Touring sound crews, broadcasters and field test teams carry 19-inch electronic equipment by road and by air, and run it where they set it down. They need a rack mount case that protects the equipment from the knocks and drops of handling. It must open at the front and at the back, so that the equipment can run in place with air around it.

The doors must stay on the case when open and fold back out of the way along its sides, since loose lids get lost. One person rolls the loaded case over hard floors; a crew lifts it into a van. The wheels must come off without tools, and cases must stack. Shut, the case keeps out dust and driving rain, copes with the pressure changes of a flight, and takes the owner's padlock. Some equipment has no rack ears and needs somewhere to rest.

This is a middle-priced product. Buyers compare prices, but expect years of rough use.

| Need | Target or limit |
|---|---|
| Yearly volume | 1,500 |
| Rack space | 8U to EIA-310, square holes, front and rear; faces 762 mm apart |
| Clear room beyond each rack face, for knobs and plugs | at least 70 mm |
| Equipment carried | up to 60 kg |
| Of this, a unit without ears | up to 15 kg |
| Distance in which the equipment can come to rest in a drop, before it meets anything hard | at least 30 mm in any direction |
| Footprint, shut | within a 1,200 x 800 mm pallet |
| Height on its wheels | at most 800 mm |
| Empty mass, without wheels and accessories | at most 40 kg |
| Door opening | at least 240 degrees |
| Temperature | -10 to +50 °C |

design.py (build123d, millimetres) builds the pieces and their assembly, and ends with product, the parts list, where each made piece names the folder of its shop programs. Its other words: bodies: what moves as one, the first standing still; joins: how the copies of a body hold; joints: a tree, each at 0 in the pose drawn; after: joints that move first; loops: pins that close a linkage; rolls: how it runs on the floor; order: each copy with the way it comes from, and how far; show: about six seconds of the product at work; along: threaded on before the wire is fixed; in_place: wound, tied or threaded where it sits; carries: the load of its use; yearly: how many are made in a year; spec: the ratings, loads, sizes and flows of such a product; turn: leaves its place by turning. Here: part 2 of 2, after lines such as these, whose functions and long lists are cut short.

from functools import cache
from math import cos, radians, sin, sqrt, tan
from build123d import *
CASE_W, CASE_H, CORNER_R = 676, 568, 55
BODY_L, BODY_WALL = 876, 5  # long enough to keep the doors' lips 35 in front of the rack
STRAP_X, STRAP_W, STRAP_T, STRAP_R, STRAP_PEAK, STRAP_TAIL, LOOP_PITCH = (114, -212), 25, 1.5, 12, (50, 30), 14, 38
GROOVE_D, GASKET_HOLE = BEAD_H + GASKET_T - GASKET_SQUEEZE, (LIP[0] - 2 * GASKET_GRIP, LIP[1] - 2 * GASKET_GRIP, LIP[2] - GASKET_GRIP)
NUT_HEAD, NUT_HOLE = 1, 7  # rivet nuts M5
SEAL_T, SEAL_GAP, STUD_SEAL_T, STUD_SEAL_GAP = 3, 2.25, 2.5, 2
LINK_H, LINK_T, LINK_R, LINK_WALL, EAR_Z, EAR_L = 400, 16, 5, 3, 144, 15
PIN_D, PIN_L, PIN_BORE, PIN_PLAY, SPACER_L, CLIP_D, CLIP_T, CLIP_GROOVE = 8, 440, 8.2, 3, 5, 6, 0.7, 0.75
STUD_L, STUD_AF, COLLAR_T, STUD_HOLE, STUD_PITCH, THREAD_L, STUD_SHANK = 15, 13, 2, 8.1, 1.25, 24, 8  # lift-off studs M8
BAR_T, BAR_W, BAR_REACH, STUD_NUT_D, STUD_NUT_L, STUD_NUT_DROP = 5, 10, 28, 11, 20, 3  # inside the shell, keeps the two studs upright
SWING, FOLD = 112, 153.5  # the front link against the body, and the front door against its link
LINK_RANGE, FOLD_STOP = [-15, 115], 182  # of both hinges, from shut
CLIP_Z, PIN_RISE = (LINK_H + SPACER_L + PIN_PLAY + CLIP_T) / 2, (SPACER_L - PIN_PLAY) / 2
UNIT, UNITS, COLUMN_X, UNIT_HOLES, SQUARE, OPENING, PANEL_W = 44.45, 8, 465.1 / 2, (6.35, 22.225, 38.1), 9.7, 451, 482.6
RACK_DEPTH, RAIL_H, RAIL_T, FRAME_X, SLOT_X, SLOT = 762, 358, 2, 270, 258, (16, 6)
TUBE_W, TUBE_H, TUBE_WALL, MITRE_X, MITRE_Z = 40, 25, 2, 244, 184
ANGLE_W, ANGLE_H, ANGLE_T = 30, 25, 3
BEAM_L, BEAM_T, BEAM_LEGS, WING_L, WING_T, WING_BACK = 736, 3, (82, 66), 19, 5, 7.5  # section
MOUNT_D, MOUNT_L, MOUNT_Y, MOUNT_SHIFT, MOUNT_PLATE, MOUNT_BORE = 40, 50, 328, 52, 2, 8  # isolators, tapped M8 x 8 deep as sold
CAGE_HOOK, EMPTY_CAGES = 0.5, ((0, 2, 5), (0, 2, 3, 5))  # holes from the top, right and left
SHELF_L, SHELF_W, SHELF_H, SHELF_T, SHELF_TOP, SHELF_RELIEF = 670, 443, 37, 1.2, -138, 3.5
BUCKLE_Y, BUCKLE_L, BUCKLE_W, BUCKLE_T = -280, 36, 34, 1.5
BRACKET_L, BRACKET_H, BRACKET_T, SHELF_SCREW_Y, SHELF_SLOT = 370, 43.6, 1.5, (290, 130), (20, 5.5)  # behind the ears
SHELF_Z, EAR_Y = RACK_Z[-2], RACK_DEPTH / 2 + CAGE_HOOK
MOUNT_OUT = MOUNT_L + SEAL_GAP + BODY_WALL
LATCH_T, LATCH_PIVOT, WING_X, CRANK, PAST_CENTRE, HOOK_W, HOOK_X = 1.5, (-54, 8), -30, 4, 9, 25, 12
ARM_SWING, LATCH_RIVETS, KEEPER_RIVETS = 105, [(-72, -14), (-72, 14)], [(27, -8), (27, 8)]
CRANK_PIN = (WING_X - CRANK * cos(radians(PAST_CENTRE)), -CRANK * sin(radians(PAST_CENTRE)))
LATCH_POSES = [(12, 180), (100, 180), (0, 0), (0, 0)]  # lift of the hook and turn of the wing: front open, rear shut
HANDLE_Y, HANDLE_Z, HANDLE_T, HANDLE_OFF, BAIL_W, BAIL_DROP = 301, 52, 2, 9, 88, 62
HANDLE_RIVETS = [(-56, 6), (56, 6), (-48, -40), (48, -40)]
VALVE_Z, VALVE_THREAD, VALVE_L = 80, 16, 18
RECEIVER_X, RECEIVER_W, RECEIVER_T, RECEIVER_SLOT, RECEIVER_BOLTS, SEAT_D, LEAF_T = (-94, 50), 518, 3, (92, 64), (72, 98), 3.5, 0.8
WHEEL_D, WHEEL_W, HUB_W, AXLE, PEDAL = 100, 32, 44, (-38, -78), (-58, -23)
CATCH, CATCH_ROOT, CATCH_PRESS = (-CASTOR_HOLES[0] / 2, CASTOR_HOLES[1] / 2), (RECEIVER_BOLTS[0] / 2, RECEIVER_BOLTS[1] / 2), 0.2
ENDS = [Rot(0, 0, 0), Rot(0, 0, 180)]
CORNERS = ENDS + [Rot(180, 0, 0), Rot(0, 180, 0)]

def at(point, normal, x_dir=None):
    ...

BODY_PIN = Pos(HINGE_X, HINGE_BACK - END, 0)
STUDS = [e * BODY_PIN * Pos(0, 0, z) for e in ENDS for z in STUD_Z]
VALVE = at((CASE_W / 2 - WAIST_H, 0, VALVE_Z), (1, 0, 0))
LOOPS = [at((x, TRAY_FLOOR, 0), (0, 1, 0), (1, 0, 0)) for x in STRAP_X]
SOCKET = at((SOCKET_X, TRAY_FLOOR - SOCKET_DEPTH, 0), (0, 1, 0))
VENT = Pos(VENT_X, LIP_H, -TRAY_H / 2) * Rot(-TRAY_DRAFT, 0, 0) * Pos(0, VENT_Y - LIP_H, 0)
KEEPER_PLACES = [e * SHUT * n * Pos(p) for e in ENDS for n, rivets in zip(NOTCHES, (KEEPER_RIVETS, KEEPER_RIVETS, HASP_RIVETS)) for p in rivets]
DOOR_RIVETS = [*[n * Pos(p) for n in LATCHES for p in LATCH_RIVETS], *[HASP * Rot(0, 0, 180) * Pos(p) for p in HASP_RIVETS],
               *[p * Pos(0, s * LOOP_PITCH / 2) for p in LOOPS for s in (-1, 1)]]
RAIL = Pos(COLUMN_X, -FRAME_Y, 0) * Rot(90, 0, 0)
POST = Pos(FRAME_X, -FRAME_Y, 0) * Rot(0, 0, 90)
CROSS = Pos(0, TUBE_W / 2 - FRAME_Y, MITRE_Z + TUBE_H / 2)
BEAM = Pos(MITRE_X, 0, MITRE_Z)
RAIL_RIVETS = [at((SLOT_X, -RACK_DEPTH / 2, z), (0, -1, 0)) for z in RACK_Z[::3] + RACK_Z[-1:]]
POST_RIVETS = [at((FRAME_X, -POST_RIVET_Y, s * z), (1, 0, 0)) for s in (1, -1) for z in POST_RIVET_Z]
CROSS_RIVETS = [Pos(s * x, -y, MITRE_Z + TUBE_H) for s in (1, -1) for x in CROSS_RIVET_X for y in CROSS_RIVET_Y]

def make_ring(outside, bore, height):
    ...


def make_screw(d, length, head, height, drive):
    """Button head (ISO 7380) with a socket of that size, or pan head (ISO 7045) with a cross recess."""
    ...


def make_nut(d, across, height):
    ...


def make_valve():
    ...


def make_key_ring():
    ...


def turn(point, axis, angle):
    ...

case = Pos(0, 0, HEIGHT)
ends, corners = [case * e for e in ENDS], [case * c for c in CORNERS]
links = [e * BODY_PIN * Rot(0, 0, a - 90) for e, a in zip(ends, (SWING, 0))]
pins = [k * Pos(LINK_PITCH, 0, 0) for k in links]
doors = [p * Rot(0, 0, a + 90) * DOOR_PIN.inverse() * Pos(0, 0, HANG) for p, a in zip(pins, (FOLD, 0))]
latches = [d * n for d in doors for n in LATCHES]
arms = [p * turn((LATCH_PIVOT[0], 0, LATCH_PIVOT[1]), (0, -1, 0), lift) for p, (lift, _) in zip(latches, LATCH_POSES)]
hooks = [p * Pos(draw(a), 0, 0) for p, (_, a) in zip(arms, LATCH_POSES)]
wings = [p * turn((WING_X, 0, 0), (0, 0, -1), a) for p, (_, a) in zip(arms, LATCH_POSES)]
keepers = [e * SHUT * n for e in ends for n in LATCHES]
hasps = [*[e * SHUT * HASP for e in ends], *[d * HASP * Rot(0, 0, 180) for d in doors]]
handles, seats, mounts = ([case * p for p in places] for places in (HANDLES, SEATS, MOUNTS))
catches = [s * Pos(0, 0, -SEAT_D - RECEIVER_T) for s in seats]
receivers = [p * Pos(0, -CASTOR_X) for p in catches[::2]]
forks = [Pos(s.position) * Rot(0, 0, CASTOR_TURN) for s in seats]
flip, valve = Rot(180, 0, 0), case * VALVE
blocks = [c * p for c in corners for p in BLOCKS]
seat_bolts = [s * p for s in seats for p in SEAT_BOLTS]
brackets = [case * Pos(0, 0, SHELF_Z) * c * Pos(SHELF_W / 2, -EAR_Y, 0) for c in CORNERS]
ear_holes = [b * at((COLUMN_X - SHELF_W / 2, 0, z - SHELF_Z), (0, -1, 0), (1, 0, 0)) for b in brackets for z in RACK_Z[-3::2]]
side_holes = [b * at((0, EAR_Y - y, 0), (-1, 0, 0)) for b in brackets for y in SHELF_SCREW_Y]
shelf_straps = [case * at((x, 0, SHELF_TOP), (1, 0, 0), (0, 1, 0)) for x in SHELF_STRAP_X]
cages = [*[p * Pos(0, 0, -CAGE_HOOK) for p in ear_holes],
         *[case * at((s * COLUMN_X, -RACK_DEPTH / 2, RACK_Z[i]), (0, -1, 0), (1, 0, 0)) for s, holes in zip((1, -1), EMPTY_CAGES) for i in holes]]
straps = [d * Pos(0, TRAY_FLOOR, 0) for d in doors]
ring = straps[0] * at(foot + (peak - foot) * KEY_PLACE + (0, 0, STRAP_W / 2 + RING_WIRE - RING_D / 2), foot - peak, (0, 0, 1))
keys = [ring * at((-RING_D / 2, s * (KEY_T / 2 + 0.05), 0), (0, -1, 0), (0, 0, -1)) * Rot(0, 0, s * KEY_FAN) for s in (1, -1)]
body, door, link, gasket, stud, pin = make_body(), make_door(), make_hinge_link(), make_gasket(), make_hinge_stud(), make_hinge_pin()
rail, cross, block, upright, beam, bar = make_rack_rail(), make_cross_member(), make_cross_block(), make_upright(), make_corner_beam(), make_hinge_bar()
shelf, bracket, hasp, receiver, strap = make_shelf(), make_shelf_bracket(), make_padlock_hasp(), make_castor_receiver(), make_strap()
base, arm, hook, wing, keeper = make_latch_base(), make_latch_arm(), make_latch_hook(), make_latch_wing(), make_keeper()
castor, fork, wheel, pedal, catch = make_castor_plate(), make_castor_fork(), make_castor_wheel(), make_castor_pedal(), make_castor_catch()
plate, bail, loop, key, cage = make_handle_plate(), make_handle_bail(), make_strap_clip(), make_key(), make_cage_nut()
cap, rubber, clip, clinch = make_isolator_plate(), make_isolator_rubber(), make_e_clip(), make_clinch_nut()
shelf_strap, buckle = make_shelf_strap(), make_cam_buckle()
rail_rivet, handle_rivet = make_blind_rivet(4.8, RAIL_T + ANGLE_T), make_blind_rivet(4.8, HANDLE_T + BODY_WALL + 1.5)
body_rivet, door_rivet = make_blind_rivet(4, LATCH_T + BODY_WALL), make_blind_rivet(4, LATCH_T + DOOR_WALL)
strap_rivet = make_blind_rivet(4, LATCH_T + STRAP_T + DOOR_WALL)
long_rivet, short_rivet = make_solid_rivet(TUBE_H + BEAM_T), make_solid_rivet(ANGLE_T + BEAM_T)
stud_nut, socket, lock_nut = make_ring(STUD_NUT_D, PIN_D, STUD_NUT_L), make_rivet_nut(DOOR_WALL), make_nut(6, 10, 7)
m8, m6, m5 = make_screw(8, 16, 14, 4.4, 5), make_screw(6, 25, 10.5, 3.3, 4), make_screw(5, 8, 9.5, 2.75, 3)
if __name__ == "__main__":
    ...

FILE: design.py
    rack_screw, vent_screw = make_screw(6, 12, 12, 4.6, 0), make_screw(5, 12, 9.5, 3.7, 0)
    spacer, m8_washer, m6_washer, m5_washer = make_ring(15, 8.4, SPACER_L), make_ring(24, 8.4, 2), make_ring(18, 6.4, 1.6), make_ring(25, 5.3, 1.5)
    stand_off, stud_seal = make_ring(12, 6.4, SEAT_D), make_ring(STUD_AF, PIN_D, STUD_SEAL_T)

    seal, bolt_seal, valve_seal = make_ring(MOUNT_D, 8, SEAL_T), make_ring(18, 6, SEAL_T), make_ring(24, VALVE_THREAD, SEAL_T)
    assembly = Compound(children=[
        case * body,  # Body-1
        *[d * door for d in doors],  # Door
        *[d * at((0, -GROOVE_D, 0), (0, 1, 0), (1, 0, 0)) * gasket for d in doors],  # Gasket
        *[k * link for k in links],  # Hinge link
        *[p * Pos(0, 0, PIN_RISE) * pin for p in pins],  # Hinge pin
        *[p * Pos(0, 0, LINK_H / 2) * spacer for p in pins],  # Hinge spacer
        *[p * Pos(0, 0, PIN_RISE) * c * Pos(0, 0, CLIP_Z - CLIP_T / 2) * clip for p in pins for c in CORNERS[::2]],  # E-clip
        *[e * BODY_PIN * Plane.XZ.offset(-BAR_T / 2).location * bar for e in ends],  # Hinge bar
        *[case * p * Pos(0, 0, -BODY_WALL - STUD_NUT_DROP) * flip * stud_nut for p in STUDS],  # Stud nut
        *[case * p * Pos(0, 0, STUD_SEAL_GAP) * flip * stud_seal for p in STUDS],  # Stud seal
        *[case * p * Pos(0, 0, STUD_SEAL_GAP) * stud for p in STUDS],  # Hinge stud
        *[p * base for p in latches],  # Latch base
        *[p * arm for p in arms],  # Latch arm
        *[p * hook for p in hooks],  # Latch hook
        *[p * wing for p in wings],  # Latch wing
        *[p * keeper for p in keepers],  # Keeper
        *[p * hasp for p in hasps],  # Padlock hasp
        *[case * p * Pos(0, 0, LATCH_T) * body_rivet for p in KEEPER_PLACES],  # Keeper rivet
        *[d * p * Pos(0, 0, LATCH_T) * door_rivet for d in doors for p in DOOR_RIVETS],  # Door rivet
        *[p * strap for p in straps],  # Strap
        *[d * p * loop for d in doors for p in LOOPS],  # Strap clip
        *[d * p * Pos(0, 0, STRAP_T + LATCH_T) * strap_rivet for d in doors for p in LOOPS],  # Strap rivet
        *[d * SOCKET * socket for d in doors],  # Pocket nut
        *[d * VENT * socket for d in doors],  # Vent nut
        *[d * VENT * Pos(0, 0, NUT_HEAD) * vent_screw for d in doors],  # Vent screw
        ring * make_key_ring(),  # Key ring-1
        *[p * key for p in keys],  # Key
        *[p * plate for p in handles],  # Handle plate
        *[p * bail for p in handles],  # Handle bail
        *[h * Pos(*p, HANDLE_T) * handle_rivet for h in handles for p in HANDLE_RIVETS],  # Handle rivet
        *[h * Pos(*p, -BODY_WALL) * flip * m5_washer for h in handles for p in HANDLE_RIVETS],  # Handle washer
        valve * Pos(0, 0, SEAL_GAP) * make_valve(),  # Pressure valve-1
        *[valve * p * valve_seal for p in (Pos(0, 0, SEAL_GAP) * flip, Pos(0, 0, -BODY_WALL - SEAL_GAP))],  # Valve seal
        valve * flip * Pos(0, 0, BODY_WALL + SEAL_GAP) * make_nut(VALVE_THREAD, 22, 6),  # Valve nut-1
        *[p * receiver for p in receivers],  # Castor receiver
        *[p * turn(CATCH_ROOT, (0, 1, 0), CATCH_PRESS) * catch for p in catches],  # Castor catch
        *[p * stand_off for p in seat_bolts],  # Receiver spacer
        *[p * Pos(0, 0, SEAT_D + RECEIVER_T + LEAF_T * (i % 4 == 3)) * m6 for i, p in enumerate(seat_bolts)],  # Receiver bolt
        *[p * Pos(0, 0, -BODY_WALL - SEAL_GAP) * bolt_seal for p in seat_bolts],  # Receiver seal
        *[p * flip * Pos(0, 0, BODY_WALL + SEAL_GAP) * m6_washer for p in seat_bolts],  # Receiver washer
        *[p * flip * Pos(0, 0, BODY_WALL + SEAL_GAP + 1.6) * lock_nut for p in seat_bolts],  # Receiver nut
        *[p * castor for p in seats],  # Castor plate
        *[p * fork for p in forks],  # Castor fork
        *[p * wheel for p in forks],  # Castor wheel
        *[p * pedal for p in forks],  # Castor pedal
        *[c * BEAM * beam for c in corners],  # Corner beam
        *[c * CROSS * cross for c in corners],  # Cross member
        *[p * block for p in blocks],  # Cross block
        *[c * POST * upright for c in corners],  # Upright
        *[c * RAIL * rail for c in corners],  # Rack rail
        *[c * p * long_rivet for c in corners for p in CROSS_RIVETS],  # Cross rivet
        *[c * p * short_rivet for c in corners for p in POST_RIVETS],  # Upright rivet
        *[c * p * rail_rivet for c in corners for p in RAIL_RIVETS],  # Rail rivet
        *[m * rubber for m in mounts],  # Isolator rubber
        *[m * p * cap for m in mounts for p in (Pos(), Pos(0, 0, MOUNT_L) * flip)],  # Isolator plate
        *[m * Pos(0, 0, MOUNT_L) * seal for m in mounts],  # Isolator seal
        *[m * Pos(0, 0, MOUNT_OUT) * m8_washer for m in mounts],  # Isolator washer
        *[m * p * m8 for m in mounts for p in (Pos(0, 0, -(WING_T + WING_BACK) / sqrt(2)) * flip, Pos(0, 0, MOUNT_OUT + 2))],  # Isolator screw
        *[p * cage for p in cages],  # Cage nut
        case * Pos(0, 0, SHELF_TOP) * shelf,  # Shelf-1
        *[p * bracket for p in brackets],  # Shelf bracket
        *[p * shelf_strap for p in shelf_straps],  # Shelf strap
        *[p * Pos(BUCKLE_Y, 0, 0) * buckle for p in shelf_straps],  # Shelf buckle

        *[p * Pos(0, 0, BRACKET_T) * rack_screw for p in ear_holes],  # Rack screw
        *[p * flip * Pos(0, 0, BRACKET_T) * clinch for p in side_holes],  # Clinch nut
        *[p * Pos(0, 0, SHELF_T) * m5 for p in side_holes],  # Shelf screw
    ])


def spot(place, *point):
    return [round(v, 3) for v in (place * Pos(*point)).position]


def way(place, *vector):
    return [round(v, 5) for v in (place * Pos(*vector)).position - place.position]


def copies(names, *numbers):
    return [f"{name}-{n}" for name in names.split(", ") for n in numbers]


def each(i, count):
    """The numbers of the copies that belong to end i."""
    return range((i - 1) * count + 1, i * count + 1)


def put(names, places, side=(0, 0, 1), travel=30, first=1):
    """Steps that bring copies from one side of their own places; those that come the same way share a step."""
    steps = {}
    for n, place in enumerate(places, first):
        steps.setdefault(tuple(way(place, *side)), []).extend(copies(names, n))
    return [{"put": names, "from": list(side), "travel": travel} for side, names in steps.items()]


def hinge(name, on, place, point, axis, span, **more):
    return {"name": name, "type": "hinge", "on": on, "moves": name, "at": spot(place, *point), "axis": way(place, *axis), **({"range": span} if span else {}), **more}


def made(folder, material, finish):
    return {"folder": folder, "material": material, "finish": finish}


def bought(name, material, finish, **more):
    return {"bought": name, "material": material, "finish": finish, **more}


def thread(male, d, pitch, z0, z1):
    return [{"male": male, "d": d, "pitch": pitch, "from": [0, 0, z0], "to": [0, 0, z1]}]


def latch_joints(n, door):
    (lift, angle), arm = LATCH_POSES[n - 1], arms[n - 1]
    return [
        hinge(f"arm {n}", door, arm, (LATCH_PIVOT[0], 0, LATCH_PIVOT[1]), (0, -1, 0), [-lift, ARM_SWING - lift], after={f"wing {n}": 180 - angle}, holds_by="hand"),
        hinge(f"wing {n}", f"arm {n}", arm, (WING_X, 0, 0), (0, 0, -1), [-angle, 180 + 2 * PAST_CENTRE - angle]),
        {"name": f"hook {n}", "type": "slide", "on": f"arm {n}", "moves": f"hook {n}", "at": spot(arm, 0, 0, 0), "axis": way(arm, 1, 0, 0)},
    ]

def door_steps(i):
    door, pin, rivets = doors[i - 1], pins[i - 1], each(i, len(DOOR_RIVETS))
    keyring = [*put("Key", keys[:1], travel=150), *put("Key", keys[1:], travel=150, first=2), {"put": ["Key ring-1"], "in_place": "opened"}]
    return [
        {"put": [f"Door-{i}"]},
        *put("Gasket, Pocket nut, Strap", [door], (0, 1, 0), 150, i),
        *(keyring if i == 1 else []),
        *put("Strap clip", [door * p for p in LOOPS], first=2 * i - 1),
        *put("Door rivet", [door * p for p in DOOR_RIVETS[6:]], first=rivets[6]), *put("Strap rivet", [door * p for p in LOOPS], first=2 * i - 1),
        *put("Vent nut", [door * VENT], first=i), *put("Vent screw", [door * VENT], first=i),
        *put("Hinge link", [door], (1, 0, 0), 120, i),
        *put("Hinge spacer", [door], (1, 0, 0), first=i),
        *put("Hinge pin", [door], (0, 0, -1), CASE_H, i),
        *put("E-clip", [pin, pin], (-1, 0, 0), first=2 * i - 1),
    ]


SHELL, BLACK, SIDES = "#303032 plastic", "black paint", {1: "front", 2: "rear"}
LATCH_UNIT, LATCH_PIECES = "surface wing latch with key lock, 8 mm draw", "Latch base, Latch arm, Latch hook, Latch wing"
CASTOR_UNIT, HANDLE_UNIT = "swivel castor with brake, 100 x 32 PU, plate 100 x 85, 150 kg", "sprung case handle with rubber grip, 90 degree stop, 100 kg"
MOUNT_UNIT, VALVE_UNIT = "rubber buffer mount 40 x 50 M8, two tapped holes, 55 Shore A", "pressure relief valve M16 with nut"
RIVET_NUT = bought("closed-end knurled blind rivet nut M5, flat head, as set", "zinc steel", "zinc steel", set=True, threads=thread(False, 5, 0.8, -6, -15))
SHELL_RIVET = bought("closed-end blind rivet 4 x 11, black, as set", "aluminium", BLACK, set=True)
UNLATCHED = {"wing 3": 180, "wing 4": 180, "arm 3": 100, "arm 4": 100}
FOUR = (1, 2, 3, 4)
CAGE_RAILS = [*sorted(2 * FOUR), *[rail for rail, holes in zip((1, 4), EMPTY_CAGES) for _ in holes]]

product = {
    "name": "8U shock rack case",
    "yearly": 1500,
    "pieces": {
        "Body": made("body", "LDPE", SHELL),
        "Door": made("door", "LDPE", SHELL),
        "Hinge link": made("hinge_link", "HDPE", SHELL),
        "Gasket": made("gasket", "foam", "black rubber"),  # extra-soft closed-cell EPDM sponge, ASTM D1056 2A0, about 15 kPa as squeezed
        "Hinge pin": made("hinge_pin", "stainless steel 304", "stainless steel"),
        "Hinge stud": {**made("hinge_stud", "stainless steel 304", "stainless steel"), "threads": thread(True, PIN_D, STUD_PITCH, -STUD_SHANK, -THREAD_L)},
        "Hinge bar": made("hinge_bar", "stainless steel 304", "stainless steel"),
        "Corner beam": made("corner_beam", "aluminium 6063-T6", BLACK),
        "Cross member": made("cross_member", "aluminium 6063-T6", "aluminium"),
        "Cross block": made("cross_block", "aluminium 6063-T6", "aluminium"),
        "Upright": made("upright", "aluminium 6063-T6", BLACK),
        "Rack rail": made("rack_rail", "steel DC01", BLACK),
        "Shelf": made("shelf", "steel DC01", BLACK),
        "Shelf bracket": made("shelf_bracket", "steel DC01", BLACK),
        "Padlock hasp": made("padlock_hasp", "stainless steel 304", BLACK),
        "Castor receiver": made("castor_receiver", "mild steel S235", BLACK),
        "Shelf strap": made("shelf_strap", "fabric", "black fabric"),  # polyester webbing, cut hot
        "Strap": made("strap", "fabric", "black fabric"),  # polyester webbing, cut and punched hot, which hangs in this shape
        **{name: bought(LATCH_UNIT, "stainless steel 304", BLACK) for name in LATCH_PIECES.split(", ")},
        "Keeper": bought("keeper plate for a wing latch, 30 wide", "stainless steel 304", BLACK),
        "Key": bought("key for a wing latch", "nickel silver", "nickel"),
        "Key ring": bought("wire key ring 30 x 1.5", "spring steel", "blackened steel"),
        "Handle plate": bought(HANDLE_UNIT, "zinc steel", BLACK, grams=190),
        "Handle bail": bought(HANDLE_UNIT, "zinc steel", "black rubber", grams=130),
        "Pressure valve": bought(VALVE_UNIT, "PA6", "black plastic", threads=thread(True, VALVE_THREAD, 1.5, 0, -VALVE_L)),
        "Valve nut": bought(VALVE_UNIT, "PA6", "black plastic", threads=thread(False, VALVE_THREAD, 1.5, 0, 6)),
        "Valve seal": bought("rubber washer 16 x 24 x 3", "rubber EPDM", "black rubber"),
        "Castor plate": bought(CASTOR_UNIT, "zinc steel", BLACK, grams=295),
        "Castor fork": bought(CASTOR_UNIT, "zinc steel", BLACK, grams=362),
        "Castor wheel": bought(CASTOR_UNIT, "polyurethane", "black rubber", grams=198),
        "Castor pedal": bought(CASTOR_UNIT, "zinc steel", BLACK, grams=62),
        "Castor catch": bought("flat spring button 7.6, ramped, preset 4 mm", "stainless spring steel 301", "stainless steel", flexible=True),
        "Isolator plate": bought(MOUNT_UNIT, "zinc steel", "zinc steel", threads=thread(False, 8, 1.25, 0, MOUNT_BORE)),
        "Isolator rubber": bought(MOUNT_UNIT, "rubber NR", "black rubber"),
        "Isolator seal": bought("rubber washer 8 x 40 x 3", "rubber EPDM", "black rubber"),
        "Receiver seal": bought("rubber washer 6 x 18 x 3", "rubber EPDM", "black rubber"),
        "Stud seal": bought("rubber washer 8 x 13 x 2.5", "rubber EPDM", "black rubber"),
        "Strap clip": bought("saddle clip for 25 mm webbing", "zinc steel", BLACK),
        "Shelf buckle": bought("cam buckle for 25 mm webbing", "zinc steel", BLACK),
        "Cage nut": bought("cage nut M6, for sheet 1.7 to 2.6", "zinc steel", "brass", threads=thread(False, 6, 1, -RAIL_T, -RAIL_T - 5.5)),
        "Stud nut": bought("round coupling nut M8 x 20, outside 11", "stainless steel 304", "stainless steel", threads=thread(False, PIN_D, STUD_PITCH, 0, STUD_NUT_L)),
        "Pocket nut": {**RIVET_NUT, "finish": "blackened steel"},
        "Vent nut": RIVET_NUT,  # plugs the hole of the mould's vent
        "Keeper rivet": SHELL_RIVET,
        "Door rivet": SHELL_RIVET,
        "Strap rivet": {**SHELL_RIVET, "bought": "closed-end blind rivet 4 x 12.5, black, as set"},
        "Handle rivet": bought("closed-end steel blind rivet 4.8 x 14, black, as set", "zinc steel", "blackened steel", set=True),
        "Rail rivet": bought("steel blind rivet 4.8 x 10, black, as set", "zinc steel", "blackened steel", set=True),
        "Cross rivet": {"bought": f"RIVET 4x{TUBE_H + BEAM_T}", "finish": "aluminium"},
        "Upright rivet": {"bought": f"RIVET 4x{ANGLE_T + BEAM_T}", "finish": "aluminium"},
        "Hinge spacer": bought("round spacer M8 x 5, bore 8.4, outside 15, nylon", "PA6", "black plastic"),
        "Receiver spacer": bought("round spacer M6 x 3.5, bore 6.4, outside 12, zinc steel", "zinc steel", "blackened steel"),
        "Handle washer": bought("large or penny washer M5, 25 x 1.5, zinc steel", "zinc steel", "zinc steel"),
        "Receiver washer": bought("large or penny washer ISO7093 M6, 18 x 1.6, zinc steel", "zinc steel", "zinc steel"),
        "Isolator washer": bought("large or penny washer ISO7093 M8, 24 x 2, zinc steel", "zinc steel", "blackened steel"),
        "Isolator screw": {"bought": "ISO7380 M8x16 with locking patch", "finish": "blackened steel"},
        "Receiver bolt": {"bought": "ISO7380 M6x25"},
        "Receiver nut": {"bought": "ISO7040 M6"},
        "Rack screw": {"bought": "ISO7045 M6x12 with locking patch"},
        "Shelf screw": {"bought": "ISO7380 M5x8 with locking patch"},
        "Clinch nut": {"bought": "CLINCH M5"},
        "Vent screw": {"bought": "ISO7045 M5x12"},
        "E-clip": {"bought": f"DIN6799 {CLIP_D}"},
    },
    "bodies": {
        "case": ["Body-1"],
        **{f"{side} link": copies("Hinge link, Hinge pin, Hinge spacer", i) + copies("E-clip", *each(i, 2))
           for i, side in SIDES.items()},  # pin and spacer are free to turn in link and door alike
        **{f"{side} door": [*copies("Door, Gasket, Strap, Pocket nut, Vent nut, Vent screw", i), *copies("Latch base, Strap clip, Strap rivet", *each(i, 2)), f"Padlock hasp-{i + 2}",
                            *copies("Door rivet", *each(i, len(DOOR_RIVETS))), *(["Key ring-1", "Key-1", "Key-2"] if i == 1 else [])] for i, side in SIDES.items()},
        **{f"{part} {n}": [f"{unit} {part}-{n}"] for n in FOUR
           for unit, parts in (("Latch", ("arm", "hook", "wing")), ("Handle", ("bail",)), ("Castor", ("fork", "wheel", "pedal"))) for part in parts},
    },
    "joins": [
        *[[f"Gasket-{i}", f"Door-{i}", "press"] for i in SIDES],
        *[[f"Stud nut-{n}", f"Hinge bar-{i}", "weld"] for i in SIDES for n in each(i, 2)],
        *[[f"Strap-{i}", f"Strap clip-{n}", "clamp"] for i in SIDES for n in each(i, 2)],
        *[[f"E-clip-{n}", f"Hinge pin-{i}", "snap"] for i in SIDES for n in each(i, 2)],
        *[[f"Clinch nut-{n}", f"Shelf bracket-{i}", "press"] for i in FOUR for n in each(i, 2)],
        *[[f"Cage nut-{n}", f"Rack rail-{i}", "snap"] for n, i in enumerate(CAGE_RAILS, 1)],
        *[["Key ring-1", other, "linked"] for other in copies("Key", 1, 2)],
        ["Key ring-1", "Strap-1", "rests"],  # the ring goes right round the strap
        *[[f"Shelf buckle-{i}", f"Shelf strap-{i}", "rests"] for i in (1, 2)],  # the buckle goes right round the strap
        *[[f"Shelf strap-{i}", "Shelf-1", "rests"] for i in (1, 2)],  # the strap goes right round the shelf's top
    ],
    "joints": [
        hinge("front link", "case", links[0], (0, 0, 0), (0, 0, 1), [LINK_RANGE[0] - SWING, LINK_RANGE[1] - SWING], lifts_off=True),
        hinge("front door", "front link", pins[0], (0, 0, 0), (0, 0, 1), [-FOLD, FOLD_STOP - FOLD], after={"front link": -45}),
        hinge("rear link", "case", links[1], (0, 0, 0), (0, 0, 1), LINK_RANGE, after={**UNLATCHED, "rear door": FOLD}),  # lifts off too, once it is open
        hinge("rear door", "rear link", pins[1], (0, 0, 0), (0, 0, 1), [0, FOLD_STOP], after={**UNLATCHED, "rear link": 60}),
        *[joint for i, side in SIDES.items() for n in each(i, 2) for joint in latch_joints(n, f"{side} door")],
        # a spring in each handle folds its bail back when the hand lets go
        *[hinge(f"bail {n}", "case", p, (0, 0, HANDLE_OFF), (-1, 0, 0), [0, 90], holds_by="hand", **({"after": {"front link": -45}} if n < 3 else {})) for n, p in enumerate(handles, 1)],
        *[joint for n, p in enumerate(forks, 1) for joint in (
            hinge(f"fork {n}", "case", p, (0, 0, 0), (0, 0, 1), None),
            hinge(f"wheel {n}", f"fork {n}", p, (AXLE[0], 0, AXLE[1]), (0, 1, 0), None),
            hinge(f"pedal {n}", f"fork {n}", p, (PEDAL[0], 0, PEDAL[1]), (0, -1, 0), [0, 15], holds_by=copies("Castor pedal, Castor fork", n)))],
    ],
    "loops": [{"type": "slot", "between": [f"hook {n}", f"wing {n}"], "at": spot(w, *CRANK_PIN, LATCH_PIVOT[1]), "axis": way(a, 0, 0, 1), "along": way(a, 0, 1, 0)}
              for n, w, a in zip(FOUR, wings, arms)],
    "rolls": {"along": way(forks[0], 1, 0, 0), "wheels": [[f"wheel {n}", f"Castor wheel-{n}"] for n in FOUR]},
    "order": [
        {"put": ["Body-1"]},
        *[step for i, e in enumerate(ENDS, 1) for step in (
            {"group": f"bar {i}", "steps": [{"put": [f"Hinge bar-{i}"]}, *put("Stud nut", [e, e], (1, 0, 0), first=2 * i - 1)]},
            {"put": [f"@bar {i}"], "path": [way(e, -45, 0, 0), way(e, 0, -40, 0)]})],
        *put("Stud seal", STUDS, (1, 0, 0)),
        *[{"put": [f"Hinge stud-{n}"], "path": [[0, 0, THREAD_L + 3], way(p, 40, 0, 0)]} for n, p in enumerate(STUDS, 1)],  # set with threadlocker
        *put("Keeper", keepers), *put("Padlock hasp", hasps[:2]), *put("Keeper rivet", KEEPER_PLACES),
        *put("Handle plate, Handle bail", handles), *put("Handle washer", [h for h in handles for _ in HANDLE_RIVETS], (0, 0, -1)),
        *put("Handle rivet", [h for h in handles for _ in HANDLE_RIVETS]),
        *put("Valve seal", [VALVE, VALVE * flip]), *put("Pressure valve", [VALVE]), *put("Valve nut", [VALVE], (0, 0, -1)),
        *put("Receiver spacer", seat_bolts), *put("Castor receiver", receivers, (0, 0, -1)), *put("Castor catch", seats, (0, 0, -1)), *put("Receiver bolt", seat_bolts, travel=40),
        *put("Receiver seal", seat_bolts, (0, 0, -1), 80), *put("Receiver washer", seat_bolts, (0, 0, -1), 80), *put("Receiver nut", seat_bolts, (0, 0, -1), 80),
        *put("Castor plate, Castor fork, Castor wheel, Castor pedal", seats, (1, 0, 0), 150),
        {"group": "frame", "steps": [
            {"put": copies("Cross member", *FOUR)}, *put("Cross block", blocks, (1, 0, 0), 70),
            *put("Corner beam", corners, (1, 0, 0), 100), *put("Cross rivet", [c * p for c in corners for p in CROSS_RIVETS], travel=40),
            *put("Upright", corners, (0, -1, 0)), *put("Upright rivet", [c * p for c in corners for p in POST_RIVETS]),
            *put("Rack rail", corners, (0, -1, 0)), *put("Rail rivet", [c * p for c in corners for p in RAIL_RIVETS]),
        ]},
        *put("Isolator seal", mounts, (0, 0, -1), 80),
        *[{"put": [f"Isolator rubber-{n}", *copies("Isolator plate", *each(n, 2))], "from": way(mounts[n - 1], 0, 0, -1), "travel": 30} for n in (5, 6, 7, 8)],
        {"put": ["@frame"], "path": [[0, 0, 18], [0, -BODY_L, 0]]},
        *[{"put": [f"Isolator rubber-{n}", *copies("Isolator plate", *each(n, 2))], "path": [way(mounts[n - 1], -20, 0, 0), way(mounts[n - 1], 0, 150 * (-1) ** n, 0)]} for n in FOUR],
        *put("Isolator washer", mounts, travel=80),
        *[step for n, m in enumerate(mounts, 1) for step in (
            {"put": [f"Isolator screw-{2 * n - 1}"], "path": [way(m, 0, 0, -60), way(m, 0, 150 * (-1) ** n, 0)]},
            {"put": [f"Isolator screw-{2 * n}"], "from": way(m, 0, 0, 1), "travel": 80})],
        *put("Cage nut", cages, (0, 0, -1), 8),
        {"group": "shelf", "steps": [{"put": copies("Shelf bracket", *FOUR)}, *put("Clinch nut", side_holes, (0, 0, -1)),  # pressed in before the coat
                                     *put("Shelf", [case], travel=60), *put("Shelf screw", side_holes)]},
        {"put": ["@shelf"], "turn": {"at": spot(case, -OPENING / 2, 0, SHELF_Z + BRACKET_H / 2), "axis": [0, -1, 0], "angle": 35}, "path": [[25, 0, 20], [0, -BODY_L, 0]]},
        *put("Rack screw", ear_holes),
        *put("Shelf buckle", shelf_straps, (0, 1, 0)),
        *[{"put": [f"Shelf strap-{i}"], "in_place": "opened"} for i in (1, 2)],  # threaded through the end slots and the buckle
        *[{"group": side, "steps": door_steps(i)} for i, side in SIDES.items()],
        {"put": ["@front"], "path": [[0, 0, STUD_L + 2], way(links[0], 100, 0, 0)]},
        {"put": ["@rear"], "turn": {"at": spot(links[1], 0, 0, 0), "axis": [0, 0, 1], "angle": 60}, "path": [[0, 0, STUD_L + 2], [-100, 100, 0]]},
        *[{"put": copies(LATCH_PIECES, n), "path": [way(p, 4, 0, 0), way(p, 0, 0, 40)]} for n, p in enumerate(latches, 1)],
        *put("Padlock hasp", hasps[2:], first=3),
        *[step for i, d in enumerate(doors) for step in put("Door rivet", [d * p for p in DOOR_RIVETS[:6]], first=i * len(DOOR_RIVETS) + 1)],
    ],
    "show": [
        {"move": {"front link": -40, "arm 1": 88}, "seconds": 0.8},
        {"move": {"front door": -FOLD}, "seconds": 1.3},
        {"move": {"front link": -SWING}, "seconds": 1},
        {"move": {f"arm {n}": -LATCH_POSES[n - 1][0] for n in (1, 2)}, "seconds": 0.6},
        {"move": {"wing 1": -180, "wing 2": -180}, "seconds": 0.8},
        {"move": {f"bail {n}": 85 for n in FOUR}, "seconds": 0.6},
        {"move": {"roll": 200}, "seconds": 1},
    ],
    "carries": [{"on": copies("Rack rail", *FOUR), "newtons": 667}, {"on": ["Shelf-1"], "newtons": 200}],
    "spec": {"mates": [["Rack rail-1", "rack 19"]]},  # the face is that of Rack rail-1 and Rack rail-4 together, one column each
}
